**Background**

We build compact arc welding cells and sell them to makers of frames, seats and exhausts. Each cell needs a six-axis welding robot arm, complete with torch and seam finder. On our present arms the torch hose hangs outside, snags on fixtures and wears out.

**Goals**

- Carry 5 kg at the tool flange, with 1,423 mm reach from the slewing axis to the wrist centre.
- Return to a seam within ±0.1 mm, and find seams that lie up to 3 mm off.
- Move at 130°/s or more in the three main axes and 200°/s in the wrist.
- Slew at least 140° to either side.
- Turn the torch any number of times without winding up its supplies.
- Weld with 1.2 mm wire at 350 A in pulses, 200 A mean. The cell has no cooling water.
- If the torch strikes something, give way before 15 N m acts at its mount, and stop the robot.

**Constraints**

- 400 arms a year, in two-shift use.
- At most 150 kg with the torch. The fixed base stands within 700 x 700 mm.
- The last 300 mm behind the wrist centre is at most 250 mm wide, to enter fixtures.
- Floor plate: four M16 anchors on a 324 mm square.
- Our cabinet supplies 400 V servo power and 24 V through one motor cable and one data cable. The welding set brings a 28 mm hose package, which holds a 16 mm torch cable.
- Spatter and grinding dust; IP54; ISO 10218-1.
- Factory cost up to EUR 14,000, without cabinet and welding set.

The maker has machining, gear cutting, sheet metal, welding, printing, coating, electronics and assembly shops. Its suppliers forge, cast, extrude, stamp, mould plastics and rubber, sinter, heat treat, and sell drives, bearings and cables.

---

### What each axis has to hold

The worst case is the arm stretched level. With first mass estimates, A2 holds (20 × 0.30 + 25 × 0.70 + 12 × 1.05 + 5 × 1.33 + 5 × 1.54 + 1.7 × 0.85) kg m × 9.81 = 510 N m. The terms are link arm, elbow, forearm, wrist, torch and wire drive.

| Axis | Needs, held still | Motor × ratio × efficiency | Reducer |
|---|---|---|---|
| A1 | no weight; about 70 kg m² | 6 × 120 × 0.85 = 612 N m | cycloidal, 600 N m |
| A2 | 510 N m, and 47 N m for hoses and cables | 6 × 121 × 0.85 = 617 N m | the same |
| A3 | 165 N m | 3 × 81 × 0.85 = 205 N m | cycloidal, 245 N m |
| A4 | 20 N m | 0.9 × 86.7 × 0.65 = 51 N m | hollow strain wave |
| A5 | 20 N m | 0.6 × 81.6 × 0.68 = 33 N m | strain wave, 33 N m |
| A6 | 2 N m | 0.6 × 26.4 × 0.9 = 14 N m | none: belt, bevel and spur gears |

Hoses and cables add an estimated 6 kg × 0.8 m × 9.81 = 47 N m, so A2 holds 557 N m. A 5 N m motor would give only 5 × 121 × 0.85 = 510 N m. The 6 N m motor has the same speed and is 20 mm longer. Current limits hold it to the reducer's 600 N m, and to 1,200 N m at peak.

A1 could take a smaller motor. The cost aim decides for one motor and one reducer size on A1 and A2.

### Where the hose, the weight and the play go

| Choice | Taken | Alternative | Why it loses |
|---|---|---|---|
| Torch cable | through A4 and A6, 50 mm clear | outside the forearm | 224 + 28 mm hose = 252 mm wide, and it winds up |
| Main reducers | cycloidal | planetary | a common 3 arcmin of play is 1.2 mm at 1,423 mm |
| A6 motor | in the forearm, driving through A5 | on the wrist | 1.3 kg × 9.81 × 0.4 m further out = 5 N m more on A2, and its leads would have to bend with A5 |
| Links | cored aluminium castings | welded 3 mm steel | 24 kg/m² against 22 for 8 mm aluminium, and seats and passages become extra pieces |

### Column, link arm and elbow

The links are 180 mm out, 600 mm up, then 170 mm across and 620 mm along. That gives 180 + 600 + √(170² + 620²) = 1,423 mm.

The link arm stands on one side of the column, so the A2 motor can sit on the other. The arm is a hollow box with 8 mm walls and carries the harness inside. At its waist, about 126 x 111 mm, A2's peak of 1,200 N m gives 1,200,000 / 125,000 = 10 MPa, against a fatigue strength of about 60 MPa. Stiffness and casting set the wall, not strength.

The reducers' own bearings carry the links. Pilots centre the joints and diamond pins clock them.

### A wrist with an open middle

The forearm ends in a fork. A5's belt runs down one prong and A6's down the other, both flat against the outside, which keeps the width to 224 mm over the screw heads. The prongs have the same outline, half a turn apart, so one mould makes both belt covers and another both motor caps.

A6 runs from its belt (14:56) through a 1:1 bevel pair to an 18-tooth pinion and a 119-tooth ring gear, 26.4:1 in all. The cost aim favours these gears over another bought reducer. At 28 N m peak the teeth carry 28 / 0.0476 = 590 N.

Their 0.12 mm of play at 47.6 mm radius would move the wire, 86 mm off the axis, by 0.22 mm. A split, sprung ring gear removes it: four springs × 21 N × 42 mm = 3.5 N m, above the 2 N m that the torch needs.

### Endless turning and a torch that gives way

A rotary connector passes current, gas and wire. Its slip ring passes the leads of switches and seam finder.

The torch seat rests on six balls in hardened cones under a spring of 40 N/mm × 12 mm = 480 N. It tips over two balls, 19 mm from the axis, at 9.1 N m, or over one, at 22 mm, at 10.6 N m. Any one of three switches then opens the stop circuit.

Without water, the head is gas cooled. Its 12 x 2.5 mm copper neck has 75 mm², or 2.7 A/mm² at 200 A. Its heat follows the r.m.s. current, at most √(350 × 200) = 265 A, or 3.5 A/mm². A line laser and a camera look at the seam ahead of the arc. At 214 mm the 10° lens sees 37 mm.

### Stops and moving cables

A1 to A3 have polyurethane buffers, and the motor of every axis has a brake. A2's forward buffer meets its pad at 142° from upright. At 155° the link arm would strike the connector box once A1 passed -124°. With the buffer pressed in, at 148°, the arm's near edge is √(344² + 86²) = 355 mm from A1's axis, and the box reaches 344 mm. This costs low reach: the controller stops A2 at 140°, where A3's axis is 85 mm above the floor, against 1 mm at 155°. But the elbow is 87 mm in radius, so on a level floor it strikes before the buffer meets its pad. With the buffer pressed in, the axis is 36 mm up: the base needs a plinth of more than 87 - 36 = 51 mm, or the pad and the controller's limit must stop A2 sooner. The A1 stop is a 25 mm steel plate on two 16 mm dowels, for an estimated 29 kN, still to be tested.

The harness makes a rolling loop inside the drum round A1, which keeps the base small. It climbs inside the link arm. The wrist leads coil three times round A4 under a shroud.

### Materials and processes at 400 a year

| Pieces | Material | Process and what it asks |
|---|---|---|
| Base, column, link arm, elbow, forearm, wrist body and nose, connector box | A356-T6 | sand cast with cores; 3 mm stock on machined seats |
| Belt covers, motor caps, shroud, motor collar | ABS V0 | injection moulded; even walls |
| Drum, lids, hose bracket | steel DC01 | laser cut; drum rolled, bracket folded |
| A1 stop plate | steel S235 | laser cut, drilled, reamed |
| Flange, A6 shafts and spur gears | 42CrMo4 | turned; teeth hobbed and hardened |
| Pulleys | 7075-T6 | turned, grooves milled |
| Torch neck, tip holder, gas nozzle | copper | bent or turned |
| Torch stem, neck nut and ferrule | brass | turned |
| Hose sleeve | PVC | rotationally moulded |
| Sensor hood | PA12 | printed in nylon powder |

Metal moulds for the links would still need sand cores, and 400 a year doesn't repay them. The link arm's two seats, 600 mm apart, are cut in one set-up so that they stay parallel. That needs a machine with a long table.

Motors, reducers, bevel gears, bearings, belts, seals, buffers, conduits, wire drive and rotary connector are bought.

### Building and servicing it

The A1 reducer and the drum go on the base, then the column, the A2 drive and the link arm. Elbow and wrist are built on the bench. The forearm follows, and the wrist is lined up in the fork by a pilot sleeve and a trunnion before it is pinned. Harness, covers and torch come last.

The wrist belts are reached under their covers. The A4 belt is checked through a hatch, but changing it means drawing out the motor, the torch cable and the bore liner.

### Check against the brief

| Target | Verdict |
|---|---|
| 5 kg | not shown: with the arm level and stretched, A2 needs 510 + 47 = 557 N m of its 600 N m, and 7% is too little on first mass estimates; the sum must be redone with the final masses |
| 1,423 mm reach | met |
| ±0.1 mm; seams 3 mm off | to be tested |
| 130 and 200°/s | met; the tightest are A2 at 2,620 of 2,865 rpm and A5 at 2,720 of 3,180 rpm |
| Slewing 140° each way | met: ±155°, and the link arm clears the connector box with A2 fully forward too |
| Endless torch turning | met: A6 has no stop, and all that crosses it goes through the rotary connector |
| 1.2 mm wire; 350 A pulses, 200 A mean, no water | wire size met; heating to be tested |
| Gives way before 15 N m | met for a knock from the side, 9.1 to 10.6 N m; missed for an outward pull close to the axis, which presses the balls into their cones; missed at full speed: the seat can tip 4.5°, or 25 mm at the wire 320 mm out, and the stretched arm covers that at (1.42 + 0.20 + 0.36) m × 2.72 rad/s = 5.4 m/s in 5 ms; twisting and the switching point are to be tested. Near fixtures the controller therefore holds the torch to 250 mm/s, at which the travel lasts 25 / 250 = 0.1 s; whether the arm stops in that time is to be tested. A second spring and switch must let the front plate yield outward too; their loads are to be worked out |
| Two-shift use | missed at two bends, of the upper conduit and of the hose at its gland, which are too tight to last; at A5's 140° the torch cable too bends under three diameters, at about 118 / tan 70° = 43 mm, so A5's range or the cable's room must change; the rest is to be tested |
| 150 kg | met by estimate, 133 kg |
| Base 700 x 700 mm | met, 552 x 583 mm |
| 250 mm width | met with A4 at zero, 224 mm; missed with A4 rolled, up to 2 × 138 = 276 mm: the covers' and prongs' outer corners must come in, unless the buyer enters fixtures only with A4 near zero, which is to be asked |
| Anchors, cabinet cables, hose package | met: holes 2 × 229 / √2 = 324 mm apart, one motor and one data inlet, a 28 mm gland |
| Spatter, grinding dust, IP54, ISO 10218-1 | to be tested |
| EUR 14,000 | not costed: suppliers' prices and shop hours are still to be added up; shared drives, shared moulds, sand castings and plain gears on A6 serve it |

Weak spots:

- The wire drive can meet the base or the connector box near A2's forward end. A protected space round both, set in the controller, shuts out these poses.
- With A2 and A3 folded right back, the forearm's axis passes 104 mm from the edge of the A1 motor. The forearm reaches 95 mm from its axis with A4 at zero, but 138 mm when it is rolled, and would then strike the motor. The controller shuts out this pose too.
- With A2 folded back, the lug that carries its buffers passes the side of the A1 motor at 56 - 55 = 1 mm. A sand casting can stray by more, so the pattern sets the lug's side back by 2 mm. The buffers sit on drilled holes and keep their 1 mm.
- The upper conduit bends at about 50 mm radius, under three diameters, and the hose bends tightly at its gland with A3 folded back. Both will wear first. As they carry 400 V and welding current, both need wider bends, the conduit's 3 × 42 = 126 mm; the room beside the arm is to be worked out.
- An unbraked run into a stop may yield sharp casting corners locally, so the patterns round them by 3 mm. Afterwards the buffer is changed, the stop checked and the zeros set again.

The model that follows lacks the torch mount's second spring and switch, the wider bends, the lug's 2 mm setback, the patterns' 3 mm rounding, a plinth or an earlier stop of A2, and a smaller range of A5 or more room for its torch cable. All of them come before release, and so do the drawn-in corners of covers and prongs, unless the buyer enters fixtures only with A4 near zero.

design.py (build123d, millimetres) builds the pieces and their assembly, and ends with product, the parts list, where each made piece names the folder of its shop programs. Its other words: bodies: what moves as one, the first standing still; joins: how the copies of a body hold; joints: a tree, each at 0 in the pose drawn; couples: gears, screws, belts and cables; cables: drawn only; order: each copy with the way it comes from, and how far; show: about six seconds of the product at work; stands: false if it is held, hung or bolted down; mounted: what a wall, door or bench holds; yearly: how many are made in a year; spec: the ratings, loads, sizes and flows of such a product; drives: what moves each axis; tools: tool points with their payload; tolerances: datums, sizes and fits that matter, by piece. Part 1 of 5:

FILE: design.py
"""Six-axis hollow-wrist arc welding robot, 5 kg payload, 1423 mm reach, with its torch and hose package."""
import math
from collections import defaultdict, namedtuple
from functools import cache

from build123d import *


# ---------------------------------------------------------------- axes and pose
SHOULDER_Z, SHOULDER_OUT, LINK, ELBOW_UP, FOREARM, HAND = 545, 180, 600, 170, 620, 200
LEAN, DIP, ROLL, BEND = -12, 8.5, 2, 33  # link arm from upright, forearm below level, A4, A5
PASSAGE = 50  # clear bore through A4 and A6
X, Y, Z = Vector(1, 0, 0), Vector(0, 1, 0), Vector(0, 0, 1)
O = Vector(0, 0, 0)
A2, A3, A4, A5 = Vector(0, -SHOULDER_OUT, SHOULDER_Z), Z * LINK, Z * ELBOW_UP, -Y * FOREARM  # each in the link before it

# ---------------------------------------------------------------- shop sizes
STOCK, CHAMFER, FIT, PRESS, BOND = 3, 0.5, 0.04, 0.02, 0.02  # BOND: the play for retaining compound
SEAT = 0.012  # a k5 journal's oversize in its bearing
CORD, CORD_ROOM, CORD_DEPTH = 2, 2.6, 1.6  # an O-ring, and the width and depth of its groove
PITCH = {3: 0.5, 4: 0.7, 5: 0.8, 6: 1, 8: 1.25, 10: 1.5, 12: 1.5, 16: 2}  # M12 is the fine thread of the oil plugs, DIN 906 and 908
CLEAR = {3: 3.4, 4: 4.5, 5: 5.5, 6: 6.6, 8: 9, 10: 11}
GAUGE_GAP, FEELER_D = 20, 4  # from a gauge cartridge's seat to the pad on the next link, both machined, and the hole for its feeler
SPOT_D, DOVETAIL_D, DOVETAIL_LEAN = 16, 16, math.tan(math.radians(30))
KEY, KEY_LENGTH, KEY_DEPTHS = 3, 8, (1.8, 1.4)  # a DIN 6885 key, and its ways in shaft and hub
HUB_KEYS = {9: (KEY, KEY_DEPTHS[1]), 10: (KEY, KEY_DEPTHS[1]), 14: (5, 2.3), 19: (6, 2.8)}  # DIN 6885: width and depth of the way in a hub of this bore

# ---------------------------------------------------------------- bought drives
Reducer = namedtuple("Reducer", "carrier body flange length front ear0 ear1 case_pcd case_n case_m out_pcd out_n out_m bore pin")
MAIN_GEAR = Reducer(124, 150, 183, 70, 8, 22, 42, 168, 12, 8, 76, 8, 10, 32, 8)
ELBOW_GEAR = Reducer(88, 108, 134, 62, 8, 20, 38, 123, 8, 6, 58, 6, 8, 32, 6)
ROLL_GEAR = Reducer(118, 140, 168, 50, 6, 12, 26, 155, 8, 6, 100, 6, 8, 76, 6)
BEND_GEAR = Reducer(58, 70, 90, 34, 2, 6, 13, 81, 6, 4, 44, 6, 5, 24, 4)
OILED, CENTRE_RING = (MAIN_GEAR, ELBOW_GEAR), 38  # the others are greased for life; the O-ring between a carrier's bore and its bolts
Motor = namedtuple("Motor", "side corner spigot pcd m shaft reach plate stator brake cap")
MAIN_MOTOR = Motor(110, 146, 95, 130, 8, 19, 45, 12, 165, 45, 32)
ELBOW_MOTOR = MAIN_MOTOR._replace(stator=105)
ROLL_MOTOR = Motor(60, 80, 50, 70, 5, 14, 30, 7, 90, 34, 24)
WRIST_MOTOR = Motor(55, 71, 40, 63, 4, 9, 26, 8, 72, 30, 22)
Bearing = namedtuple("Bearing", "bore outside width")
FLANGE_BEARING, CHEEK_BEARING = Bearing(70, 86, 8), Bearing(40, 52, 7)
CROSS_BEARING, PINION_BEARING, MITRE_BEARING = Bearing(10, 26, 12), Bearing(10, 22, 6), Bearing(10, 19, 7)
BELT_PITCH, BELT_WIDTH, BELT_BACK, BELT_CORD, GROOVE, GROOVE_DEPTH = 5, 9, 1.7, 0.57, 3.2, 2.2  # HTD 5M
PULLEY_WIDTH, PULLEY_RIM = 11, 3
ROLL_TEETH, BEND_TEETH, TWIST_TEETH = (30, 52), (20, 32), (14, 56)  # motor pulley, driven pulley
MODULE, PINION_TEETH, RING_TEETH, BACKLASH = 0.8, 18, 119, 0.06
MITRE_MODULE, MITRE_TEETH, MITRE_FRONT, MITRE_BACK, SHIM, MITRE_PLAY = 1.25, 20, 10, 22, 0.5, 0.02  # a lapped pair, shimmed to this play: 0.8 arcmin at the flange
MAIN_RATIO, ELBOW_RATIO, WAVE_RATIO = 121, 81, 50


# ---------------------------------------------------------------- sketches and features
def plane(origin, way):
    """The plane at origin that looks along way; its y is upward where it can be."""
    way = Vector(way).normalized()
    return Plane(Vector(origin), x_dir=X if abs(way.Z) > 0.999 else Z.cross(way), z_dir=way)


def polar(radius, degrees, z=0):
    return Vector(radius * math.cos(math.radians(degrees)), radius * math.sin(math.radians(degrees)), z)


def ring(centre, way, pcd, count, start=0):
    """The points of a bolt circle."""
    return [plane(centre, way).from_local_coords(polar(pcd / 2, start + 360 * k / count)) for k in range(count)]


def outline(points, on=Plane.XY):
    """A polygon; a third number rounds that corner."""
    with BuildSketch(on) as sketch:
        with BuildLine():
            Polyline(*[p[:2] for p in points], close=True)
        make_face()
        for p in points:
            if len(p) > 2:
                fillet(sketch.vertices().sort_by_distance((p[0], p[1], 0))[0], p[2])
    return sketch.sketch


def panel(u0, u1, v0, v1, radius=0):
    return [(u, v, radius) if radius else (u, v) for u, v in ((u0, v0), (u1, v0), (u1, v1), (u0, v1))]


def lobe(a, ra, b, rb, on=Plane.XY):
    """Two circles and their tangents."""
    a, b = Vector(a), Vector(b)
    along = math.degrees(math.atan2(b.Y - a.Y, b.X - a.X))
    side = math.degrees(math.acos((ra - rb) / (b - a).length))
    with BuildSketch(on) as sketch:
        with BuildLine():
            first = ThreePointArc(a + polar(ra, along + side), a - polar(ra, along), a + polar(ra, along - side))
            second = ThreePointArc(b + polar(rb, along - side), b + polar(rb, along), b + polar(rb, along + side))
            Line(first @ 1, second @ 0)
            Line(second @ 1, first @ 0)
        make_face()
    return sketch.sketch


def oval(u0, u1, half, fullness, on):
    """A closed section, u0 to u1 wide and twice half high; fullness 2 is an ellipse, 6 nearly square."""
    rim = [t / (abs(t.X) ** fullness + abs(t.Y) ** fullness) ** (1 / fullness) for t in ring(O, Z, 2, 32)]
    with BuildSketch(on) as sketch:
        with BuildLine():
            add(Edge.make_spline([Vector((u0 + u1) / 2 + (u1 - u0) / 2 * t.X, half * t.Y) for t in rim], periodic=True, parameters=list(range(len(rim) + 1))))
        make_face()
    return sketch.sketch


def slab(points, way, start, end, mode=Mode.ADD):
    """The outline, seen against way, extruded from start to end along it."""
    extrude(outline(points, plane(way * start, way)), end - start, dir=way, mode=mode)


def rod(origin, way, d, length, mode=Mode.ADD):
    with Locations(plane(origin, way).location):
        Cylinder(d / 2, length, align=(Align.CENTER, Align.CENTER, Align.MIN), mode=mode)


def spun(points, origin=O, way=Z, mode=Mode.ADD):
    """The half section (radius, height) revolved about way."""
    on = plane(origin, way)
    revolve(outline(points, Plane(on.origin, x_dir=on.x_dir, z_dir=-on.y_dir)), Axis(on.origin, on.z_dir), mode=mode)


def trunk(rows, wall=0):
    """Rounded sections (z, x0, x1, y0, y1, radius) for a loft, drawn in by wall."""
    return [outline(panel(x0 + wall, x1 - wall, y0 + wall, y1 - wall, r - wall), Plane.XY.offset(z)) for z, x0, x1, y0, y1, r in rows]


# A turned piece: its outside and its bore, as (diameter, z) with z rising.
Turned = namedtuple("Turned", "outside inside chamfer", defaults=((), CHAMFER))


def steps(start, *lands):
    """Cylindrical lands (diameter, end), one after the other from start."""
    ends = [start] + [z for _, z in lands]
    return [p for (d, z), before in zip(lands, ends) for p in ((d, before), (d, z))]


def half_section(shape):
    """The turned piece's outside and bore as (radius, z), with a lead-in chamfer on each square edge."""
    inside = shape.inside or [(0, shape.outside[0][1]), (0, shape.outside[-1][1])]
    loop = [Vector(d / 2, z) for d, z in [*shape.outside, *inside[::-1]]]
    corners = []
    for before, p, after in zip(loop[-1:] + loop, loop, loop[1:] + loop[:1]):
        a, b = (p - before).normalized(), (after - p).normalized()
        c = min(shape.chamfer, (p - before).length / 3, (after - p).length / 3)
        corners.append([p - a * c, p + b * c] if a.cross(b).Z > 0.99 and p.X > 0 else [p])
    flat = lambda some: [(p.X, p.Y) for corner in some for p in corner]
    return flat(corners[:len(shape.outside)]), flat(corners[len(shape.outside):])[::-1]


def turn(shape):
    outside, inside = half_section(shape)
    spun(outside + inside[::-1])


# A machined feature: its mouth, and the way from there to the tool. core: the hole that is there before.
Cut = namedtuple("Cut", "kind at way d depth core points", defaults=(0, ()))


def face(at, way, d, core=0, stock=STOCK + 1):
    """A round face at the point given."""
    return [Cut("seat", Vector(at) + way * stock, way, d, stock, core)]


def seat(at, way, d, depth, core=0):
    return [Cut("seat", Vector(at), way, d, depth, core)]


def bore(at, way, d, depth, core=0):
    """An H7 seat with a lead-in."""
    return [Cut("bore", Vector(at), way, d, depth, core)]


def lead_in(at, way, d):
    """The chamfer on a seat that was bored from its far end."""
    return [Cut("mouth", Vector(at), way, d, 4)]


def back_face(at, way, d, core):
    """A ring-shaped face that looks away from the spindle."""
    return [Cut("back", Vector(at), way, d, STOCK + 3, core)]


def pocket(points, way, top, depth):
    return [Cut("pocket", way * top, way, 0, depth, 0, points)]


def holes(points, way, d, depth, kind="drill"):
    """kind: drill, blind (118 degree point), sink (flat bottom), socket (round bottom), ream or tap."""
    return [Cut(kind, Vector(p), Vector(way), d, depth) for p in points]


def tapped(points, way, m, depth):
    return holes(points, way, m, depth, "tap")


def cones(points, way, d=4, depth=2, pilot=1.5):
    """Countersinks of 90 degrees, over a pilot hole."""
    return [Cut("cone", Vector(p), Vector(way), d, depth, pilot) for p in points]


def spot_face(at, way, stock=STOCK):
    """A small face that an end mill makes in one plunge."""
    return [Cut("spot", at + way * stock, way, SPOT_D, stock)]


def under_face(at, way, d, outward, run=None):
    """A small face that looks away from the spindle, which lies along way; a disc cutter of diameter d stands outward of it, and comes in by run."""
    return [Cut("disc", at + outward * (d - SPOT_D) / 2, way, d, STOCK + 1, d / 5, run or outward * (d + SPOT_D) / 2)]


def dovetails(points, way, depth, run):
    """Passes of a 60 degree dovetail cutter, which reach by run to either side of each point."""
    return [Cut("dovetail", Vector(p), way, DOVETAIL_D, depth, DOVETAIL_D / 2, run) for p in points]


def slots(points, way, d, depth, run):
    """Open slots, each one pass of an end mill, which reach by run to either side of each point."""
    return [Cut("slot", Vector(p), way, d, depth, 0, run) for p in points]


def gauge_boss(at, way):
    """The cast seat of a gauge cartridge, with stock on its face."""
    rod(at + way * 2, -way, SPOT_D - 2, 6)


def gauge_way(at, way, wall):
    """A gauge cartridge's thread, and the way for its feeler through the wall."""
    return tapped([at], way, 8, 11) + holes([at - way * 11], way, FEELER_D, wall - 10) if wall > 16 else tapped([at], way, 8, wall + 3)


def zero_notch(at, way):
    """The notch that the feeler of the cartridge at this place drops into at the axis' zero."""
    return cones([at - way * GAUGE_GAP], way)


def zero_pad(at, way):
    """The same notch on a casting, in a faced pad."""
    return spot_face(at - way * GAUGE_GAP, way) + zero_notch(at, way)


def pilot_drill(cut):
    """Diameter and full depth of the drill that makes or prepares a hole."""
    if cut.kind == "cone":
        return cut.core, cut.depth
    if cut.kind == "tap":
        return round(cut.d - PITCH[cut.d] + 0.01, 1), cut.depth + 2 * PITCH[cut.d]
    return round(cut.d, 1) - 0.15 * (cut.kind == "ream"), cut.depth


def drill_point(d):
    return d / 2 / math.tan(math.radians(70))


@cache
def cutter(kind, d, depth, core):
    """The room that a round feature takes out, below z = 0."""
    r, (small, deep) = d / 2, pilot_drill(Cut(kind, O, Z, d, depth, core))
    mouth = [(r + CHAMFER, 0), (r, -CHAMFER)] if kind in ("bore", "mouth") else [(r, 0)]
    floor = {"drill": [(0, -depth - drill_point(d))], "blind": [(0, -depth - 0.3 * d)], "tap": [(small / 2, -depth), (small / 2, -deep), (0, -deep - drill_point(small))]}
    with BuildPart() as room:
        if kind == "cone":
            spun([(0, 0), (r, 0), (small / 2, small / 2 - r), *floor["tap"][1:]])
        elif kind == "socket":
            rod(O, -Z, d, depth - r)
            with Locations(Z * (r - depth)):
                Sphere(r, arc_size2=0, align=(Align.CENTER, Align.CENTER, Align.MAX))
        else:
            spun([(core / 2, 0), *mouth, (r, -depth), *floor.get("drill" if kind == "ream" else kind, [(core / 2, -depth)])])
    return room.part


def machine(cuts):
    """Takes the features out of the piece being built."""
    alike = defaultdict(list)
    for cut in cuts:
        if cut.kind == "pocket":
            slab(cut.points, cut.way, cut.at.dot(cut.way) - cut.depth, cut.at.dot(cut.way), Mode.SUBTRACT)
        elif cut.kind in ("dovetail", "slot"):
            r, mouth, across = cut.d / 2, cut.d / 2 - cut.depth * DOVETAIL_LEAN * (cut.kind == "dovetail"), Plane(cut.at, x_dir=cut.way.cross(cut.points), z_dir=cut.points)
            extrude(outline([(-r, -cut.depth), (r, -cut.depth), (mouth, 0), (-mouth, 0)], across), cut.points.length, both=True, mode=Mode.SUBTRACT)
        else:
            alike[cut.kind, cut.d, cut.depth, cut.core * (cut.kind in ("back", "cone"))].append(plane(cut.at, cut.way).location)
    for size, places in alike.items():
        room = cutter(*size)
        with Locations(*places):
            add(room, mode=Mode.SUBTRACT)


def thread(d, start, end, male=False, pitch=None):
    return {"male": male, "d": d, "pitch": pitch or PITCH[d], "from": list(start), "to": list(end)}


def threads(cuts):
    return [thread(c.d, c.at, c.at - c.way * c.depth) for c in cuts if c.kind == "tap"]


def case_bolts(gear, out, way, height):
    """The bolt ring of a reducer whose output face is at out and whose back is toward way."""
    return ring(out + way * height, way, gear.case_pcd, gear.case_n, 180 / gear.case_n)


def carrier_bolts(gear, out, way, height=0):
    return ring(out + way * height, way, gear.out_pcd, gear.out_n)


def carrier_pin(gear, out, way):
    """The dowel that clocks a link on its carrier."""
    return ring(out, way, gear.out_pcd + (24 if gear.out_n == 8 else 0), 1, 90)


def ring_recess(at, way, d):
    """The room for an O-ring of bore d, round the mouth of a hole."""
    return seat(at, way, d + 2 * CORD_ROOM, CORD_DEPTH, d - 4 * STOCK)


def case_seat(gear, out, way, mouth):
    """What a housing needs to take a reducer; mouth: its face, measured from the output face."""
    recess = CORD_DEPTH if gear in OILED else 0
    return (seat(out + way * mouth, -way, gear.flange + 2, gear.ear1 - mouth, gear.body - 2 * STOCK)
            + (ring_recess(out + way * gear.ear1, -way, gear.body) if recess else [])
            + bore(out + way * (gear.ear1 + recess), -way, gear.body, gear.length - gear.ear1 - recess - 1, gear.body - 4 * STOCK)
            + tapped(case_bolts(gear, out, way, gear.ear1), -way, gear.case_m, 2 * gear.case_m + 2))


def carrier_seat(gear, out, way, wall, pilot=5):
    """What a link needs to sit on a carrier: pilot, bolt holes and dowel hole."""
    return ((bore(out + way * pilot, way, gear.carrier, pilot) if pilot else [])
            + holes(carrier_bolts(gear, out, way), way, CLEAR[gear.out_m], wall + 1)
            + holes(carrier_pin(gear, out, way), way, gear.pin, gear.pin + 1, "ream"))


def motor_bolts(motor, at, way):
    return ring(at, way, motor.pcd, 4, 45)


def motor_seat(motor, at, way, wall):
    """The face, O-ring recess and blind taps of a main axis' motor; its pilot is bored from the reducer's side."""
    return (face(at, way, 150, core=86) + ring_recess(at, way, motor.spigot) + bore(at - way * wall, -way, motor.spigot, wall + STOCK + 1, 86)
            + lead_in(at - way * CORD_DEPTH, way, motor.spigot) + tapped(motor_bolts(motor, at, way), way, motor.m, 15))


# ---------------------------------------------------------------- base
FOOT, ANCHOR_R, FOOT_TIP = 20, 229, 276  # four M16 anchors on a 324 square
ANCHOR_RIB = (46, 56)  # under the foot: its width at the anchor and under the rim
DRUM_R, DRUM_T, DRUM_TOP, DRUM_SEAM, DRUM_ENDS = 184, 2, 304, 264, (133, 438)
DRUM_ROWS = (82, 228)
SEAM_SCREW, REAR_SCREWS = DRUM_SEAM + 3, (DRUM_ENDS[0] + 5, DRUM_ENDS[1] - 5)
A1_OUT = Z * 392  # the A1 carrier's face
PEDESTAL_TOP, SUMP_Z, FOOT_CORE = A1_OUT.Z - MAIN_GEAR.ear1, 317, 9
RIM_TOP, BAY_Y, BAY_WALL, BAY_TOP, BAY_HOLE = 290, 188, 11, 166, (-60, 124)  # the wall behind the drum
RIM_SPREAD, RIM_ROOT = 30, 12  # that wall carries the A1 stop; at its root it spreads by this angle to either side, and is this thick
BASE_GROMMET, HOOD_GROMMET, GROMMET = 54, 46, 40
BOX_SCREWS = [(x, BAY_Y, z) for x in (-88, -36) for z in (44, 96)]
EARTH_SCREW = Vector(BAY_HOLE[0], BAY_Y, 70)
STOP_ANGLE, STOP_R, STOP_HALF, STOP_Z = 120, 194, 38, (170, 260)  # the pad that carries the end stop of A1
STOP_WAY, STOP_ROWS = polar(1, STOP_ANGLE), (185, 245)
STOP_SCREWS = [Vector(STOP_R, y, z) for y in (-23, 23) for z in STOP_ROWS]  # before they are turned by STOP_ANGLE
STOP_DOWELS, STOP_DOWEL = [Vector(STOP_R, 0, z) for z in STOP_ROWS], 16  # they take the buffers' blow in shear
A1_GAUGE = Vector(0, 185, DRUM_TOP + GAUGE_GAP)  # its notch is in a post on the base's own rim, away from the stop
ANCHORS, FOOT_PINS = ring(Z * FOOT, Z, 2 * ANCHOR_R, 4), [Vector(x, 0, FOOT) for x in (-200, 200)]
DRUM_SCREWS = [(SEAM_SCREW, DRUM_ROWS[0])] + [(a, z) for a in REAR_SCREWS for z in DRUM_ROWS]
DRAIN_WAY, SUMP_WAY = polar(1, 280), 66  # A1 is drained through a hose, with the right drum off, where the harness' loop doesn't come
BASE_PLUG = DRAIN_WAY * 98 + Z * 286
DRAINS = holes(ring(Z * FOOT, Z, 290, 6), Z, CLEAR[6], 12)  # they also hold the casting on the machine
BASE_CUTS = (face(O, -Z, 2 * FOOT_TIP + 10, core=330) + holes([p - Z * FOOT for p in ANCHORS], -Z, 18, FOOT + STOCK + 1)
             + holes([p - Z * FOOT for p in FOOT_PINS], -Z, 10, FOOT + 2, "ream")
             + [c for p in ANCHORS for c in face(p, Z, 32)]
             + face(Z * PEDESTAL_TOP, Z, 196, core=140) + case_seat(MAIN_GEAR, A1_OUT, -Z, MAIN_GEAR.ear1)[1:]
             + DRAINS + tapped([*BOX_SCREWS, EARTH_SCREW], Y, 6, 14) + tapped([p.rotate(Axis.Z, STOP_ANGLE) for p in STOP_SCREWS], STOP_WAY, 10, 23)
             + [c for a, z in DRUM_SCREWS for c in tapped([polar(DRUM_R, a, z)], polar(1, a), 5, 10)]
             + holes([p.rotate(Axis.Z, STOP_ANGLE) for p in STOP_DOWELS], STOP_WAY, STOP_DOWEL - PRESS, 24, "ream") + zero_pad(A1_GAUGE, Z)
             + tapped([BASE_PLUG], DRAIN_WAY, 12, 13) + holes([BASE_PLUG], DRAIN_WAY, 8, BASE_PLUG.dot(DRAIN_WAY) - SUMP_WAY)
             + holes([DRAIN_WAY * SUMP_WAY + Z * (SUMP_Z + 1)], Z, 8, SUMP_Z - BASE_PLUG.Z + 3))


def foot_outline(inset=0):
    """A round plate with four lobes."""
    root, tip, waist = (190 - inset, 56 - inset, 40), (FOOT_TIP - inset, 36 - inset, 30 - inset), 148 - 0.7 * inset
    quarter = [(root[0], -root[1], root[2]), (tip[0], -tip[1], tip[2]), tip, root, (waist, waist, 150)]
    return [(*tuple(Vector(u, v).rotate(Axis.Z, a))[:2], r) for a in (0, 90, 180, 270) for u, v, r in quarter]


@cache
def base_casting():
    with BuildPart() as base:
        slab(foot_outline(), Z, -STOCK, FOOT)
        # the foot is cored out from below, round a rib from each anchor to the rim
        slab(foot_outline(11), Z, -STOCK, FOOT_CORE, Mode.SUBTRACT)
        rod(O, Z, 192, FOOT, Mode.SUBTRACT)
        for p in ANCHORS:
            extrude(lobe((ANCHOR_R, 0), ANCHOR_RIB[0] / 2, (DRUM_R, 0), ANCHOR_RIB[1] / 2, Plane(Z * FOOT, x_dir=(p.X, p.Y, 0))), FOOT + STOCK, dir=-Z)
        # the rim that carries the drum, higher behind, with the bay for the connector box
        spun([(DRUM_R - RIM_ROOT, FOOT), (DRUM_R, FOOT), (DRUM_R, RIM_TOP), (DRUM_R - 8, RIM_TOP), (DRUM_R - 8, DRUM_ROWS[0])])
        behind = lambda spread: [tuple(polar(400, a))[:2] for a in (REAR_SCREWS[0] + 5 + spread, 225, 315, 380, REAR_SCREWS[1] - 5 - spread)]
        loft([outline([(0, 0), *behind(spread)], Plane.XY.offset(z)) for z, spread in ((DRUM_ROWS[0] + 14, RIM_SPREAD), (RIM_TOP, 0))], ruled=True, mode=Mode.SUBTRACT)
        slab([(-105, 143), (-96, 149), (20, 176), (30, 175), (30, BAY_Y), (-105, BAY_Y)], Z, FOOT, BAY_TOP)
        rod((BAY_HOLE[0], BAY_Y, BAY_HOLE[1]), -Y, BASE_GROMMET, BAY_WALL + 1, Mode.SUBTRACT)
        slab(panel(-97, 0, 120, BAY_Y - BAY_WALL, 6), Z, FOOT, BAY_TOP - 8, Mode.SUBTRACT)
        slab(panel(-STOP_HALF - 1, STOP_HALF + 1, BAY_TOP - 3, STOP_Z[1], 2), STOP_WAY, STOP_R - 22, STOP_R)
        slab([(DRUM_R - 7, RIM_TOP - 20), (DRUM_R - 1, RIM_TOP - 20), (A1_GAUGE.Y + 5, RIM_TOP - 6), (A1_GAUGE.Y + 5, DRUM_TOP + 2), (A1_GAUGE.Y - 5, DRUM_TOP + 2), (DRUM_R - 7, RIM_TOP - 1)], X, -6, 6)
        # the pedestal, with the oil chamber of A1 in its head
        spun([(92, FOOT_CORE), (112, FOOT_CORE), (112, FOOT), (100, FOOT, 8), (80, 285, 30), (93, 308, 10), (93, PEDESTAL_TOP + STOCK), (72, PEDESTAL_TOP + STOCK),
              (72, SUMP_Z, 3), (0, SUMP_Z), (0, SUMP_Z - 10), (69, SUMP_Z - 10, 10)])
        rod(BASE_PLUG, -DRAIN_WAY, 22, 24)
        slab(panel(-10, 10, BASE_PLUG.Z - 12, SUMP_Z - 2, 6), DRAIN_WAY, SUMP_WAY - 10, 76)
        for a in (45, 135, 225, 315):
            rib = outline([(94, FOOT - 2), (DRUM_R - 4, FOOT - 2), (DRUM_R - 4, 40), (91, 100)], Plane(O, x_dir=polar(1, a), z_dir=polar(1, a - 90)))
            extrude(rib, 4, both=True)
    return base.part


def make_base():
    with BuildPart() as base:
        add(base_casting())
        machine(BASE_CUTS)
    return base.part


# ---------------------------------------------------------------- rotating column
SKIRT_R, SKIRT_Z, SKIRT_TOP, TOWER_R, TOWER_TOP, ROOF_Z, WALL = 226, 308, 316, 107, 423, 401, 8
BARREL_R, BARREL_X, A2_FLOOR, BAND = 105, (-48.5, 48), 17, (107, -26)  # BAND: radius and end of the raised ring round its mouth
A2_OUT, A2_MOTOR = A2 - X * 55, A2 + X * 39
HUB_SPIGOT, HUB_TOP = 146, 434
HUB_BOLTS = ring(Z * ROOF_Z, Z, 168, 8, 22.5)
COLUMN_NECK = [(310, -62, 86, -152, -20, 20), (355, -53, 64, -158, -40, 18), (400, -47, 49, -186, -66, 16),
               (450, -45, 43, -229, -84, 14), (495, -45, 41, -260, -94, 14), (540, -45, 40, -277, -98, 14)]
NECK_FOOT = [(SKIRT_TOP - 1, -68, 92, -164, -20, 26), (SKIRT_TOP + 16, -58, 75, -155, -30, 20)]  # its outside sweeps out into the skirt
HOOD = Pos(polar(160, 152, SKIRT_TOP)) * Rot(0, 0, -22)  # the conduit's elbow on the skirt
HOOD_SCREWS = [(x, 46, 0) for x in (-22, 22)]
GROMMET_AT = polar(148, 83, SKIRT_Z)  # the leads of the A1 and A2 motors
LOOP_R, LOOP_HELD = 142, 66  # the harness' loop round A1, and the angle of its clamp
MAIN_LEAD, POWER_LEAD, RESOLVER_LEAD = 9, 8, 6  # with brake pair and screen: 4 x 1 mm2 for A1 and A2, 4 x 0.5 for the others; 3 x 2 x 0.14
HARNESS, ARM_HARNESS = {-1: 26, 1: 19}, {-1: 20, 1: 15}  # its power and its resolver half: six leads each, and the four that go on up the arm
# The lugs meet their buffers flat on the face, at the end of the controller's range or up to 3 degrees past it.
# The link arm dips past the skirt at the front end of A2; the rim is drawn in there, so that the buffer has its whole stroke
SKIRT_FLAT = polar(208, 245)
STOP_T, STOP_HEAD, A1_BUFFER, A1_MEETS, A1_LUG = 25, 18, (40, 44), 158, STOP_ANGLE + 180  # STOP_HEAD: half its width; the buffer's diameter and height
LUG_DROP, LUG_FLANK = 44, [Vector(r, STOP_HEAD + A1_BUFFER[1]).rotate(Axis.Z, A1_MEETS - 180) for r in (184, 216)]
# The level pad under the hub is the stop of A2: one buffer of the link arm lands on its front, the other on its top.
PAD_X, PAD_Y, PAD_Z, PAD_EDGE = -75, (-170, -34), (403, 450), 5
PAD_PLAN = [(PAD_X, PAD_Y[1], 7), (PAD_X, PAD_Y[0], 7), (-52, PAD_Y[0], 9), (-44, -190, 6), (-30, -170, 6), (-30, -66, 6), (-57, -66, 3), (-57, PAD_Y[1], 7)]
PAD_STEP, PAD_RIB = (panel(-67, -38, -140, -76, 8), 388), (panel(-60, -40, -134, -112, 9), SKIRT_TOP - 7)  # under it: plan and lower end
A2_BUFFER, A2_STOP_X, A2_STOP_R, A2_MEETS, BUFFER_PLATE = (20, 40, 35), -66, 125, (142, -92), 4  # the buffer's width, length and height; past 149 the link arm would meet the connector box
A2_LANDINGS = [((A2_STOP_X, PAD_Y[0] - A2.Y, -A2_STOP_R), Y), ((A2_STOP_X, A2_STOP_R, PAD_Z[1] - A2.Z), -Z)]
A2_BUFFERS = [Rot(-a, 0, 0) * plane(*landing).offset(-A2_BUFFER[2]).location for a, landing in zip(A2_MEETS, A2_LANDINGS)]  # on the link arm
BUFFER_SCREWS = [Vector(0, y, 0) for y in (-10, 10)]
A2_GAUGE = Vector(-32, -8, 118)  # from A2
POST_TOP, POST_HOLE, SKIRT_SCREW = Vector(-21, -196, 690), Vector(-39, -212, 677), Vector(-170, -112, SKIRT_TOP + 5)  # fixing threads for the hose package, closed by screws
NECK_RIB, NECK_HOLE = [(-222, 440), (-160, 335, 30), (-158, SKIRT_TOP - 1), (-140, SKIRT_TOP - 1), (-142, 345), (-200, 440)], Vector(-45, -160, 329)
OIL_X, FILL_WAY = A2_FLOOR - 4.5, Y.rotate(Axis.X, 60)
A2_FILL = (A2 + X * OIL_X + FILL_WAY * (BARREL_R + 1), FILL_WAY)
# The plug on the neck's corner drains A2, by a level way from a cored sump under the gear chamber
A2_SUMP, SUMP_RUN, A2_DRAIN_WAY = A2 + (3, 0, -99), 58, polar(1, 225)
A2_DRAIN = A2_SUMP + A2_DRAIN_WAY * SUMP_RUN
CONDUIT_TAPS = tapped([(HOOD * Pos(p)).position - Z * WALL for p in HOOD_SCREWS], -Z, 5, WALL + 2)
COLUMN_CUTS = (CONDUIT_TAPS + face(Z * ROOF_Z, -Z, 192, core=HUB_SPIGOT - 2 * STOCK) + bore(Z * ROOF_Z, -Z, HUB_SPIGOT, HUB_TOP + 2 - ROOF_Z, HUB_SPIGOT - 2 * STOCK)
               + tapped(HUB_BOLTS, -Z, 8, 14) + seat(HOOD.position - Z * WALL, -Z, HOOD_GROMMET, WALL + 1) + seat(GROMMET_AT, -Z, GROMMET, WALL + 1)
               + face(A2 + X * BARREL_X[0], -X, 2 * BAND[0] + 3, core=176) + case_seat(MAIN_GEAR, A2_OUT, X, BARREL_X[0] - A2_OUT.X)
               + motor_seat(MAIN_MOTOR, A2_MOTOR, X, A2_MOTOR.X - A2_FLOOR) + tapped([polar(LOOP_R, LOOP_HELD, SKIRT_Z)], -Z, 6, WALL + 2)
               + [c for p, way, deep in ((*A2_FILL, 42), (A2_DRAIN, A2_DRAIN_WAY, SUMP_RUN)) for c in tapped([p], way, 12, 13) + holes([p], way, 8, deep)]
               + under_face(A1_GAUGE, -Z, 125, Y, Vector(140, 16)) + gauge_way(A1_GAUGE, Z, A1_GAUGE.Z - SKIRT_Z) + spot_face(A2 + A2_GAUGE, X) + gauge_way(A2 + A2_GAUGE, X, 14)
               + tapped([POST_TOP], Z, 8, 12) + tapped([POST_HOLE], -Y, 6, 10) + tapped([SKIRT_SCREW], Z, 10, 16) + holes([NECK_HOLE], -Y, 5, 6))


@cache
def column_casting():
    with BuildPart() as room:
        loft(trunk([(SKIRT_Z - 1, *COLUMN_NECK[0][1:]), *COLUMN_NECK[1:]], WALL))
        rod(O, Z, 2 * TOWER_R, TOWER_TOP + 10, Mode.SUBTRACT)
        rod(A2 - X * 100, X, 2 * BARREL_R - 2, 200, Mode.SUBTRACT)
        slab(panel(A2_SUMP.Y - 14, A2_SUMP.Y + 14, A2_SUMP.Z - 12, A2.Z, 8), X, A2_SUMP.X - 14, A2_FLOOR + 6, Mode.SUBTRACT)
        rod(A2_SUMP, A2_DRAIN_WAY, 20, SUMP_RUN, Mode.SUBTRACT)
    with BuildPart() as skirt:
        with BuildSketch() as plan:
            Circle(SKIRT_R)
            split(bisect_by=plane(SKIRT_FLAT, -SKIRT_FLAT))
            fillet(plan.vertices().sort_by_distance(SKIRT_FLAT)[:2], 190)
        extrude(amount=SKIRT_TOP - SKIRT_Z)
        for side, radius in ((-1, 4), (0, 2)):
            fillet(skirt.faces().sort_by(Axis.Z)[side].edges(), radius)
    with BuildPart() as pad:
        for corners, low in ((PAD_PLAN, PAD_Z[0]), PAD_STEP, PAD_RIB):
            slab(corners, Z, low, PAD_Z[1])
            fillet(pad.faces().sort_by(Axis.Z)[0].edges(), PAD_EDGE)
        fillet(pad.faces().sort_by(Axis.Z)[-1].edges(), 3)
        rod(A2 - X * 100, X, 2 * BAND[0] + 6, 200, Mode.SUBTRACT)
    with BuildPart() as rib:
        slab(NECK_RIB, X, NECK_HOLE.X - 5, NECK_HOLE.X + 9)
        fillet(rib.faces().filter_by(Axis.X).edges(), 4)
    with BuildPart() as ridge:
        extrude(lobe((SKIRT_SCREW.X, SKIRT_SCREW.Y), 11, (-56, -124), 6, Plane.XY.offset(SKIRT_SCREW.Z)), 6, dir=-Z)
        fillet(ridge.faces().sort_by(Axis.Z)[-1].edges(), 3)
    with BuildPart() as column:
        add(Pos(0, 0, SKIRT_Z) * skirt.part)
        spun([(0, SKIRT_Z), (TOWER_R + 12, SKIRT_Z), (TOWER_R + 12, SKIRT_TOP), (TOWER_R + 2, SKIRT_TOP, 8), (TOWER_R, TOWER_TOP, 14), (0, TOWER_TOP)])
        loft(trunk(NECK_FOOT + COLUMN_NECK[1:]))
        spun([(0, BARREL_X[0] - STOCK), (BAND[0], BARREL_X[0] - STOCK), BAND, (BARREL_R, BAND[1] + 2), (BARREL_R, BARREL_X[1], 14), (0, BARREL_X[1])], A2, X)
        add([pad.part, rib.part, ridge.part])
        slab([(-46, 635), (A2_GAUGE.X - 1, 635), (A2_GAUGE.X - 1, 672, 1), (-8, 672, 3), (-8, POST_TOP.Z, 3), (-34, POST_TOP.Z, 3), (-34, 685), (-46, 685, 3)], -Y, 178, -POST_HOLE.Y)
        # the lug of A1 with its gusset, and the bosses of the A2 oil plugs and of the gauges
        flanks = [(p.X, p.Y, 2) for p in LUG_FLANK] + [(p.X, -p.Y, 2) for p in LUG_FLANK[::-1]]
        extrude(outline(flanks, Plane(Z * (SKIRT_Z + 1), x_dir=polar(1, A1_LUG))), LUG_DROP + 1, dir=-Z)
        slab([(132, SKIRT_TOP - 1), (220, SKIRT_TOP - 1), (220, SKIRT_TOP + 12, 5), (170, SKIRT_TOP + 26, 20), (132, SKIRT_TOP + 26)], polar(1, A1_LUG - 90), -26, 26)
        rod(A2_FILL[0], -FILL_WAY, 24, 6)
        rod(A2_DRAIN, -A2_DRAIN_WAY, 21, 20)
        spun([(0, -9), (11, -9), (10, -1.5, 2), (0, -1.5)], A1_GAUGE)
        gauge_boss(A1_GAUGE, Z)
        gauge_boss(A2 + A2_GAUGE, X)
        spun([(0, SKIRT_Z), (TOWER_R - 8, SKIRT_Z), (TOWER_R - 9, ROOF_Z - STOCK), (HUB_SPIGOT / 2 - STOCK, ROOF_Z - STOCK),
              (HUB_SPIGOT / 2 - STOCK, TOWER_TOP + 4), (0, TOWER_TOP + 4)], mode=Mode.SUBTRACT)
        spun([(0, -60), (89.5, -60), (89.5, -16), (72, -16), (72, A2_FLOOR, 3), (44, A2_FLOOR), (44, A2_MOTOR.X + STOCK), (80, A2_MOTOR.X + STOCK, 4), (84, 50), (0, 50)],
             A2, X, Mode.SUBTRACT)
        add(room.part, mode=Mode.SUBTRACT)
        slab(panel(A2_SUMP.Y - 7, A2_SUMP.Y + 7, A2_SUMP.Z - 4.5, A2.Z - 60, 5), X, A2_SUMP.X - 7, A2_FLOOR - 1, Mode.SUBTRACT)
        rod(A2_DRAIN, A2_DRAIN_WAY, 22, 24, Mode.SUBTRACT)
    return column.part


def make_column():
    with BuildPart() as column:
        add(column_casting())
        machine(COLUMN_CUTS)
    return column.part


# ---------------------------------------------------------------- link arm: A2 at the origin, A3 on +z
LINK_OUTER = [(-92, -108), (-112, -55), (-137, 0), (-160, 55), (-184, 150), (-198, 300), (-189, 450), (-165, 535), (-125, 600), (-86, 680)]  # (x, z)
LINK_INNER = [(-73, -108), (-73, 0), (-80, 130), (-87, 300), (-86, 430), (-77, 520), (-68, 600), (-66, 680)]
LINK_ENDS, LINK_WAIST, LINK_EDGE, LINK_WALL = (96, 74), [(74, 125), (66, 220), (63, 330), (67, 460)], 9, 8  # (half width, z)
A3_OUT_X, HUB_X, SCOOP_X, HEAD_X = -57, (-50, -52), -86, -75
LINK_HOLDERS = [Vector(-128, 0, 78), Vector(-96, 0, 546)]
BRACKET_X, BRACKET_Z = -200, (165, 452)
SPARE_HOLES = [Vector(-189, -26, 197), Vector(-192, -26, 224)]
A3_BUFFER, A3_SLEEVE = Vector(-56, -36, 485), (48, 40)  # the seat of the A3 stop; diameter and length of its sleeve
STOP_PIN, STOP_THREAD = (20, 20), (16, 22)  # an ISO 7379 shoulder screw: diameter and depth in the boss of its shoulder and of its thread
A3_GAUGE = Vector(-36, 37, -79)  # on the elbow housing, from A3
LINK_SEATS = [(MAIN_GEAR, X * A2_OUT.X), (ELBOW_GEAR, A3 + X * A3_OUT_X)]
LINK_DRAINS = [c for z in (200, 315, 430) for c in holes([(-198, 0, z)], -X, CLEAR[6], 20) + holes([(-82, 0, z)], X, CLEAR[6], 18)]  # they also hold the casting on the machine
LINK_CUTS = (LINK_DRAINS + face(X * HUB_X[0], X, 2 * BARREL_R + 4, core=110) + face(A3 + X * HUB_X[1], X, 156)
             + [c for gear, out in LINK_SEATS for c in carrier_seat(gear, out, X, out.X - HEAD_X) + seat(out, X, CENTRE_RING + 2 * CORD_ROOM, CORD_DEPTH)
                + holes(carrier_bolts(gear, out, X, SCOOP_X - out.X), -X, 2 * gear.out_m + 2, HEAD_X - SCOOP_X, "sink")]
             + face(A3_BUFFER, X, A3_SLEEVE[0] + 2) + bore(A3_BUFFER, X, *STOP_PIN) + tapped([A3_BUFFER - X * STOP_PIN[1]], X, STOP_THREAD[0], STOP_THREAD[1] + 4)
             + [c for place in A2_BUFFERS for c in tapped([(place * Pos(p)).position for p in BUFFER_SCREWS], Plane(place).z_dir, 5, 11)]
             + zero_pad(A2_GAUGE, X) + zero_pad(A3 + A3_GAUGE, X)
             + [c for p in LINK_HOLDERS for c in face(p, -X, 26)] + tapped(LINK_HOLDERS, -X, 6, 12)
             + [c for z in BRACKET_Z for c in face((BRACKET_X, 0, z), -X, 30)] + tapped([(BRACKET_X, 0, z) for z in BRACKET_Z], -X, 10, 26)
             + [c for p in SPARE_HOLES for c in face(p, -X, 15, stock=6)] + tapped(SPARE_HOLES, -X, 8, 12))


def link_blank(wall=0):
    """The arm's body: its bowed front view cut by its waisted side view, with rounded edges."""
    with BuildPart() as body:
        with BuildSketch(plane(O, X)):
            with BuildLine():
                low, high = (CenterArc(c, r - wall, a, b) for c, r, a, b in (((0, 0), LINK_ENDS[0], 168, 204), ((0, LINK), LINK_ENDS[1], -3, 186)))
                Spline(low @ 1, *[(y - wall, z) for y, z in LINK_WAIST], high @ 0, tangents=(low % 1, high % 0))
                Spline(high @ 1, *[(wall - y, z) for y, z in LINK_WAIST[::-1]], low @ 0, tangents=(high % 1, low % 0))
            make_face()
        extrude(amount=250, dir=-X)
        with BuildSketch(plane(Y * 120, -Y)):
            with BuildLine():
                outer, inner = Spline(*[(x + wall, z) for x, z in LINK_OUTER]), Spline(*[(x - wall, z) for x, z in LINK_INNER])
                Line(outer @ 0, inner @ 0)
                Line(outer @ 1, inner @ 1)
            make_face()
        extrude(amount=240, dir=-Y, mode=Mode.INTERSECT)
        if wall:
            slab(panel(-250, 0, -120, 120), Z, 95, 554, Mode.INTERSECT)
            fillet([e for e in body.edges() if e.length > 300], 5)
        else:
            fillet([e for e in body.edges() if e.geom_type != GeomType.LINE], LINK_EDGE)
    return body.part


@cache
def link_arm_casting():
    with BuildPart() as arm:
        add(link_blank())
        spun([(0, -84), (90, -84), (98, -79, 3), (101, HUB_X[0] + STOCK), (57, HUB_X[0] + STOCK), (55, A2_OUT.X + STOCK), (0, A2_OUT.X + STOCK)], O, X)
        spun([(0, -84), (70, -84), (72, -66), (76, -66, 2), (76, -60, 1), (74, -60), (74, HUB_X[1] + STOCK), (0, HUB_X[1] + STOCK)], A3, X)
        front, rear = ([tuple((place * Pos(Y * side * (A2_BUFFER[1] / 2 + 1))).position)[1:] for side in (1, -1)] for place in A2_BUFFERS)
        slab([(-16, 92), *front, (-22, 148, 20), *rear[::-1], (50, 78)], X, -86, A2_STOP_X + A2_BUFFER[0] / 2)  # the lug that carries the A2 buffers
        rod(A2_GAUGE + X * (2 - GAUGE_GAP), -X, 12, 8)
        spun([(0, -2), (6, -2), (9, 24), (0, 24)], A3 + A3_GAUGE - X * GAUGE_GAP, -X)
        # the boss of the A3 stop flares into the arm, and runs up into the hub
        loft([lobe((0, LINK - 46), 38 + flare, (A3_BUFFER.Y, A3_BUFFER.Z), A3_SLEEVE[0] / 2 + flare, plane(X * (A3_BUFFER.X - drop), X)) for drop, flare in ((0.5, 0), (16, 2), (34, 5))])
        add(link_blank(LINK_WALL), mode=Mode.SUBTRACT)
        spun([(0, -60), (14, -60, 4), (A3_SLEEVE[0] / 2 - 1, -30), (A3_SLEEVE[0] / 2 - 1, STOCK), (0, STOCK)], A3_BUFFER, X)
        for scoop in (((0, 0), 63, (0, 72), 38), ((0, LINK), 46, (0, 556), 31)):
            extrude(lobe(*scoop, plane(X * SCOOP_X, X)), 150, dir=-X, mode=Mode.SUBTRACT)
        for p in LINK_HOLDERS:
            spun([(0, -STOCK), (10, -STOCK), (12, SCOOP_X + 1 - p.X), (13, HEAD_X - p.X), (0, HEAD_X - p.X)], p, X)
        for p in SPARE_HOLES:
            rod(p + X * 3, X, 18, 9)
        for z in BRACKET_Z:
            spun([(0, -STOCK), (12, -STOCK), (13, 20), (0, 20)], (BRACKET_X, 0, z), X)
    return arm.part


def make_link_arm():
    with BuildPart() as arm:
        add(link_arm_casting())
        machine(LINK_CUTS)
    return arm.part


# ---------------------------------------------------------------- elbow housing: A3 at the origin, the forearm toward -y
ELBOW_X, HEAD_R, HEAD_FRONT, SPIGOT_R, SPIGOT_END = (-50.5, 72), 97, 210, 92.5, 229
A3_OUT, A3_MOTOR, A4_OUT, HEAD_WALL = X * A3_OUT_X, X * 25, A4 - Y * 216, A4 - Y * 130
ROLL_MOTOR_AT = HEAD_WALL + Vector(93, 0, -23)
ELBOW_NECK = [(25, -36, 64, -70, 60, 16), (75, -46, 62, -150, 10, 24), (122, -66, 66, -196, -44, 32), (170, -76, 76, -200, -88, 36)]
A3_BACKING = (8, 12)  # the neck's sloping front and rear walls land on the A3 buffer, and are this much thicker along y
CHIN_Y, ELBOW_HOLDER = -236, Vector(-40, -218, 62)
FEEDER_SCREWS = [(18, CHIN_Y, 61), (25, CHIN_Y, 48)]
LINER_SCREWS = ring(HEAD_WALL, Y, 68, 3, 90)

SHROUD_SEAM, SHROUD_Y = 68, -220  # the shroud's halves meet on top at this angle from +x, where the A4 gauge sits
SEAM_WAY = ring(O, -Y, 2, 1, SHROUD_SEAM)[0]
SHROUD_SCREWS = {side: [ring(O, -Y, 2, 1, SHROUD_SEAM + side * a)[0] for a in (14, 180 - SHROUD_SEAM)] for side in (1, -1)}  # their ways, in the left and the right half
A4_GAUGE = Y * SHROUD_Y + SEAM_WAY * SPIGOT_R  # from A4
FRONT_PAD, HEAD_BOSS, LEDGE = Vector(-14, -84, 0), Vector(-80, -166, 102), [(-52, 52), (18, 52), (18, 89, 9), (-52, 89, 4)]  # LEDGE: (y, z), behind the neck
BELT_ROOM, HATCH_X, HATCH_HALF = (-164, -138), 135, 28  # the A4 belt goes in, and is checked, through a hatch
HATCH_WINDOW = panel(*BELT_ROOM, ROLL_MOTOR_AT.Z - HATCH_HALF, ROLL_MOTOR_AT.Z + HATCH_HALF, 6)
HATCH_OUTLINE = panel(BELT_ROOM[0] - 7, BELT_ROOM[1] + 7, ROLL_MOTOR_AT.Z - HATCH_HALF - 13, ROLL_MOTOR_AT.Z + HATCH_HALF + 13, 8)
HATCH_SCREWS = [Vector(HATCH_X, sum(BELT_ROOM) / 2, ROLL_MOTOR_AT.Z + side * (HATCH_HALF + 6.5)) for side in (1, -1)]
COLLAR_R, COLLAR_END = 83, 116
COLLAR_SCREWS = [(X * 79 + way * COLLAR_R, way) for a in (40, -50) for way in ring(O, X, 2, 1, a)]
A3_FLOOR = 7
ELBOW_PLUGS = [(X * (A3_FLOOR - 3) + way * 80, way) for a in (0, -75) for way in ring(O, X, 2, 1, a)]  # oil
LINER_TAPS, ROLL_MOTOR_TAPS = tapped(LINER_SCREWS, Y, 4, 10), tapped(motor_bolts(ROLL_MOTOR, ROLL_MOTOR_AT, Y), Y, 4, 11)  # M4 in the motor's 5.5 holes, to tension the belt
ELBOW_CUTS = (face(X * ELBOW_X[0], -X, 156, core=128) + case_seat(ELBOW_GEAR, A3_OUT, X, ELBOW_X[0] - A3_OUT_X)
              + motor_seat(ELBOW_MOTOR, A3_MOTOR, X, A3_MOTOR.X - A3_FLOOR)
              + face(A4 - Y * SPIGOT_END, -Y, 190, core=160) + case_seat(ROLL_GEAR, A4_OUT, Y, -A4_OUT.Y - SPIGOT_END)
              + bore(HEAD_WALL - Y * WALL, -Y, 56, 10, 48) + LINER_TAPS
              + pocket(panel(-ROLL_MOTOR_AT.X - 32, 32 - ROLL_MOTOR_AT.X, ROLL_MOTOR_AT.Z - 32, ROLL_MOTOR_AT.Z + 32, 11), Y, HEAD_WALL.Y + STOCK + 1, STOCK + 1)
              + seat(ROLL_MOTOR_AT, Y, ROLL_MOTOR.spigot + 2, 10, 44) + ROLL_MOTOR_TAPS
              + face(ELBOW_HOLDER, -X, 24) + tapped([ELBOW_HOLDER], -X, 6, 12)
              + pocket(panel(-46, 44, 34, 76, 7), -Y, STOCK + 1 - CHIN_Y, STOCK + 1) + tapped(FEEDER_SCREWS, -Y, 5, 12)
              + [c for way in SHROUD_SCREWS[1] + SHROUD_SCREWS[-1] for c in tapped([A4 + Y * SHROUD_Y + way * SPIGOT_R], way, 4, 9)]
              + face(sum(HATCH_SCREWS, O) / 2, X, 94) + tapped(HATCH_SCREWS, X, 4, 10) + holes([HEAD_BOSS], -X, 8, 3)
              + under_face(A3_GAUGE, -X, 50, Vector(0, A3_GAUGE.Y, A3_GAUGE.Z).normalized()) + gauge_way(A3_GAUGE - X * 14, -X, 14)
              + spot_face(A4 + A4_GAUGE, SEAM_WAY) + gauge_way(A4 + A4_GAUGE, SEAM_WAY, 9)
              + [c for p, way in ELBOW_PLUGS for c in tapped([p], way, 12, 13) + holes([p], way, 5, 34)]
              + [c for p, way in COLLAR_SCREWS for c in tapped([p], way, 4, 8)])


@cache
def elbow_housing_casting():
    motor = (ROLL_MOTOR_AT.X, ROLL_MOTOR_AT.Z)
    with BuildPart() as room:
        loft(trunk([(z, x0, x1, y0 + A3_BACKING[0], y1 - A3_BACKING[1], r) for z, x0, x1, y0, y1, r in ELBOW_NECK], WALL))
        rod(-X * 100, X, 170, 200, Mode.SUBTRACT)
        rod(HEAD_WALL + Y * 10, -Y, 180, 120, Mode.SUBTRACT)
        rod(ROLL_MOTOR_AT, -Y, 86, 120, Mode.SUBTRACT)
    with BuildPart() as housing:
        spun([(0, ELBOW_X[0] - STOCK), (75, ELBOW_X[0] - STOCK), (75, -42), (79, -40, 2), (79, 17, 2), (87, 20, 3), (87, ELBOW_X[1], 2), (COLLAR_R, ELBOW_X[1]), (COLLAR_R, ELBOW_X[1] + 14), (0, ELBOW_X[1] + 14)], O, X)
        loft(trunk(ELBOW_NECK))
        spun([(0, 80), (60, 80, 8), (84, 125, 90), (HEAD_R, 195, 60), (HEAD_R, HEAD_FRONT, 2), (SPIGOT_R, HEAD_FRONT), (SPIGOT_R, SPIGOT_END + STOCK), (0, SPIGOT_END + STOCK)], A4, -Y)
        extrude(lobe((0, ELBOW_UP), 60, motor, 42, plane(HEAD_WALL - A4 + Y * STOCK, -Y)), 45, dir=-Y)
        slab([(CHIN_Y - STOCK, 41), (-80, 41), (-80, 82), (-200, 82), (-206, 71), (CHIN_Y - STOCK, 71)], X, ELBOW_HOLDER.X + 1, 34)
        rod(ELBOW_HOLDER - X * STOCK, X, 22, 6)
        slab(panel(FRONT_PAD.X - 16, FRONT_PAD.X + 16, -14, 14, 4), -Y, 70, -FRONT_PAD.Y)
        slab(panel(FRONT_PAD.X - 12, FRONT_PAD.X + 20, -9, 9, 2), -Y, -FRONT_PAD.Y - 4, -FRONT_PAD.Y, Mode.SUBTRACT)
        spun([(0, 0), (13, 0, 3), (17, -30), (0, -30)], HEAD_BOSS, -X)
        slab(LEDGE, X, ELBOW_X[0] + 2, -30)
        extrude(lobe((0.7 * A3_GAUGE.Y, 0.7 * A3_GAUGE.Z), 13, (A3_GAUGE.Y, A3_GAUGE.Z), 7.5, plane(X * (A3_GAUGE.X - 1.5), X)), 12.5, dir=-X)
        gauge_boss(A3_GAUGE, X)
        gauge_boss(A4 + A4_GAUGE, SEAM_WAY)
        slab(HATCH_OUTLINE, X, ROLL_MOTOR_AT.X, HATCH_X + STOCK)
        for p, way in ELBOW_PLUGS:
            rod(p, -way, 22, 10)
        # cores: the A3 gear chamber and motor well, the A4 gear and belt chamber, the hood and the neck
        spun([(0, -60), (65, -60), (65, -22), (51, -22), (51, A3_FLOOR, 2), (44, A3_FLOOR), (44, A3_MOTOR.X + STOCK), (76, A3_MOTOR.X + STOCK), (76.5, 90), (0, 90)], O, X, Mode.SUBTRACT)
        spun([(0, 30), (48, 30), (50, 76), (75, 127, 4), (44, 127), (42, 130), (25, 130), (25, 138), (67, 138, 8), (67, 193), (82, 193), (82, 240), (0, 240)], A4, -Y, Mode.SUBTRACT)
        extrude(lobe((0, ELBOW_UP), 48, motor, 29, plane(Y * BELT_ROOM[1], -Y)), BELT_ROOM[1] - BELT_ROOM[0], dir=-Y, mode=Mode.SUBTRACT)
        slab(HATCH_WINDOW, X, ROLL_MOTOR_AT.X, HATCH_X + STOCK, Mode.SUBTRACT)
        spun([(0, STOCK), (44, STOCK), (44, 96), (36, 112), (0, 112)], ROLL_MOTOR_AT, Y, Mode.SUBTRACT)
        rod(ROLL_MOTOR_AT + Y * STOCK, -Y, 44, 12, Mode.SUBTRACT)
        extrude(lobe((0, ELBOW_UP), 36, motor, 34, plane(-Y * 30, -Y)), 90, dir=-Y, mode=Mode.SUBTRACT)
        add(room.part, mode=Mode.SUBTRACT)
    return housing.part


def make_elbow_housing():
    with BuildPart() as housing:
        add(elbow_housing_casting())
        machine(ELBOW_CUTS)
    return housing.part


# ---------------------------------------------------------------- forearm: on the A4 line, over A3; its two halves are alike, half a turn apart
ROOT, ROOT_WEB, ROOT_RIM, TUNNEL_END, TUNNEL_X, TUNNEL_Z = 316, 328, 345, 448, 37, (25, 92)
FORK, WEB_X, PRONG_X, COVER_HEIGHT, COVER_WALL = 78, 85, 95, 15, 2.5
PRONG_TOP, PRONG_LOW, PRONG_END = [(-ROOT, 93), (-400, 93), (-490, 75), (-556, 63)], [(-546, -44), (-496, -24), (-440, -13), (-ROOT, -13)], 60  # (y, z)
WRIST_MOTOR_AT, TENSION = Vector(-FORK, -392, 58), 1.2  # the motor slides by TENSION either way
MOTOR_SLOTS = [panel(-p.Y - CLEAR[4] / 2 - TENSION, -p.Y + CLEAR[4] / 2 + TENSION, p.Z - CLEAR[4] / 2, p.Z + CLEAR[4] / 2, 2) for p in motor_bolts(WRIST_MOTOR, WRIST_MOTOR_AT, X)]
COVER_SCREWS = [(-335, 44), (-448, 40), (-564, 3), (-334, 6)]
A4_FACE, A4_HEADS, ACCESS = A4_OUT - A4, 230, 19
ROOT_INLET, *ROOT_PLUGS = (ring(-Y * ROOT, -Y, ROLL_GEAR.out_pcd, 1, a)[0] for a in (120, 60, 0))  # the access hole that a wrist motor's leads pass, and the others
TUNNEL_ROOM, TUNNEL_MOUTH = (panel(22 - TUNNEL_END, -ROOT_WEB - lip, 29.5, 86.5, 4) for lip in (1, 8))  # the mouth has a land all round for the cap's gasket
CAP_HEEL, CAP_SLANT = Vector(TUNNEL_X + 4, -ROOT_WEB - 2), polar(1, -24)  # the motor cap's rear wall, beside which the root's rim runs out
LINER_SEAL = Bearing(55, 68, 8)  # runs on the bore liner, and shuts the A4 drive off from the open bore
A5_OUT = A5 - X * FORK
TRUNNION_SCREWS = ring(A5 + X * WEB_X, X, 52, 6)
A5_GAUGE = Vector(PRONG_X, -76, 0)  # from A5
TUNNEL_CAP, TUNNEL_HOLE = Vector(3, -398, TUNNEL_Z[1]), 40
TUNNEL_R, VENT_WAY = 24, (Z - Y).normalized()
FOREARM_VENT = Vector(28, TUNNEL_R - TUNNEL_END, TUNNEL_Z[1] - TUNNEL_R) + VENT_WAY * (TUNNEL_R + 0.02)
PRONG_PLUGS = [Vector(-WEB_X - 2, y, z) for y, z in ((-464, 58), (-524, 52))]  # holes that hold the casting on the machine
HALF_TURN = Rot(0, 180, 0)
BELLY_WAY, BELLY_BOSS = (-Z - Y).normalized(), Vector(48, -435, -TUNNEL_Z[1])  # fixing threads under the lower tunnel, closed by screws
BELLY_SCREWS = [Vector(x, FOREARM_VENT.Y, -FOREARM_VENT.Z) for x in (-15, 5)]


def both_halves(cuts):
    turned = lambda v: Vector(-v.X, v.Y, -v.Z)
    return cuts + [c._replace(at=turned(c.at), way=turned(c.way), points=[(-p[0], -p[1], *p[2:]) for p in c.points]) for c in cuts]


FOREARM_ACCESS = holes(carrier_bolts(ROLL_GEAR, -Y * TUNNEL_END, Y), -Y, ACCESS, TUNNEL_END - ROOT + 1)  # for the driver
PILOT_BORE = holes([A5_OUT], X, BEND_GEAR.bore, 10, "ream")  # reamed through the trunnion's bore, in line with it
FOREARM_CUTS = (face(A4_FACE + Y * 4, Y, 132, core=100) + carrier_seat(ROLL_GEAR, A4_FACE, Y, A4_HEADS + A4_FACE.Y + STOCK, pilot=4)
                + bore(A4_FACE, Y, LINER_SEAL.outside, LINER_SEAL.width, 58)
                + back_face(-Y * A4_HEADS, Y, 128, 84) + FOREARM_ACCESS + both_halves(tapped(PRONG_PLUGS, -X, 6, 8))
                + both_halves(pocket(panel(ROOT - 14, 700, -75, 108, 11), -X, PRONG_X + STOCK + 1, STOCK + 1)
                              + tapped([(-PRONG_X, y, z) for y, z in COVER_SCREWS], -X, 4, 11)
                              + pocket(panel(WRIST_MOTOR_AT.Y - 30, WRIST_MOTOR_AT.Y + 30, 29.75, 86.25, 10), X, STOCK + 1 - FORK, STOCK + 1)
                              + seat(WRIST_MOTOR_AT - X * 10, -X, WRIST_MOTOR.spigot + 3, 11)
                              + holes(motor_bolts(WRIST_MOTOR, WRIST_MOTOR_AT - X * (PRONG_X - FORK), X), -X, 11, PRONG_X - WEB_X, "sink")
                              + [c for slot in MOTOR_SLOTS for c in pocket(slot, -X, WEB_X + 3, 11)]
                              + face(A5 - X * WEB_X, -X, 64)
                              + pocket(panel(-FORK, 22 - FORK, -48, 48, 10.5), -Y, FOREARM + 32, 62.5))
                + PILOT_BORE + holes(carrier_bolts(BEND_GEAR, A5 - X * WEB_X, X), -X, CLEAR[5], 11)
                + holes(carrier_pin(BEND_GEAR, A5 - X * WEB_X, X), -X, BEND_GEAR.pin + BOND, 11, "ream")
                + bore(A5 + X * WEB_X, X, CHEEK_BEARING.bore, 11) + tapped(TRUNNION_SCREWS, X, 4, 11)
                + gauge_way(A5 + A5_GAUGE, X, 14) + zero_pad(A4_GAUGE, SEAM_WAY) + tapped(BELLY_SCREWS, BELLY_WAY, 5, 12) + tapped([BELLY_BOSS], -Z, 10, 15)
                + both_halves(tapped([FOREARM_VENT], VENT_WAY, 6, 8) + holes([FOREARM_VENT], VENT_WAY, 4, 25)))


def prong_outline(x, inset=0):
    """The side view of a prong and of its belt cover."""
    with BuildSketch(plane(X * x, X)) as side:
        with BuildLine():
            end = CenterArc((-FOREARM, 0), PRONG_END - inset, 90, 188)
            top = Spline((-ROOT - inset, PRONG_TOP[0][1] - inset), *[(y, z - inset) for y, z in PRONG_TOP[1:]], end @ 0, tangents=((-1, 0), end % 0))
            low = Spline(end @ 1, *[(y, z + inset) for y, z in PRONG_LOW[:-1]], (-ROOT - inset, PRONG_LOW[-1][1] + inset), tangents=(end % 1, (1, 0)))
            Line(low @ 1, top @ 0)
        make_face()
    return side.sketch
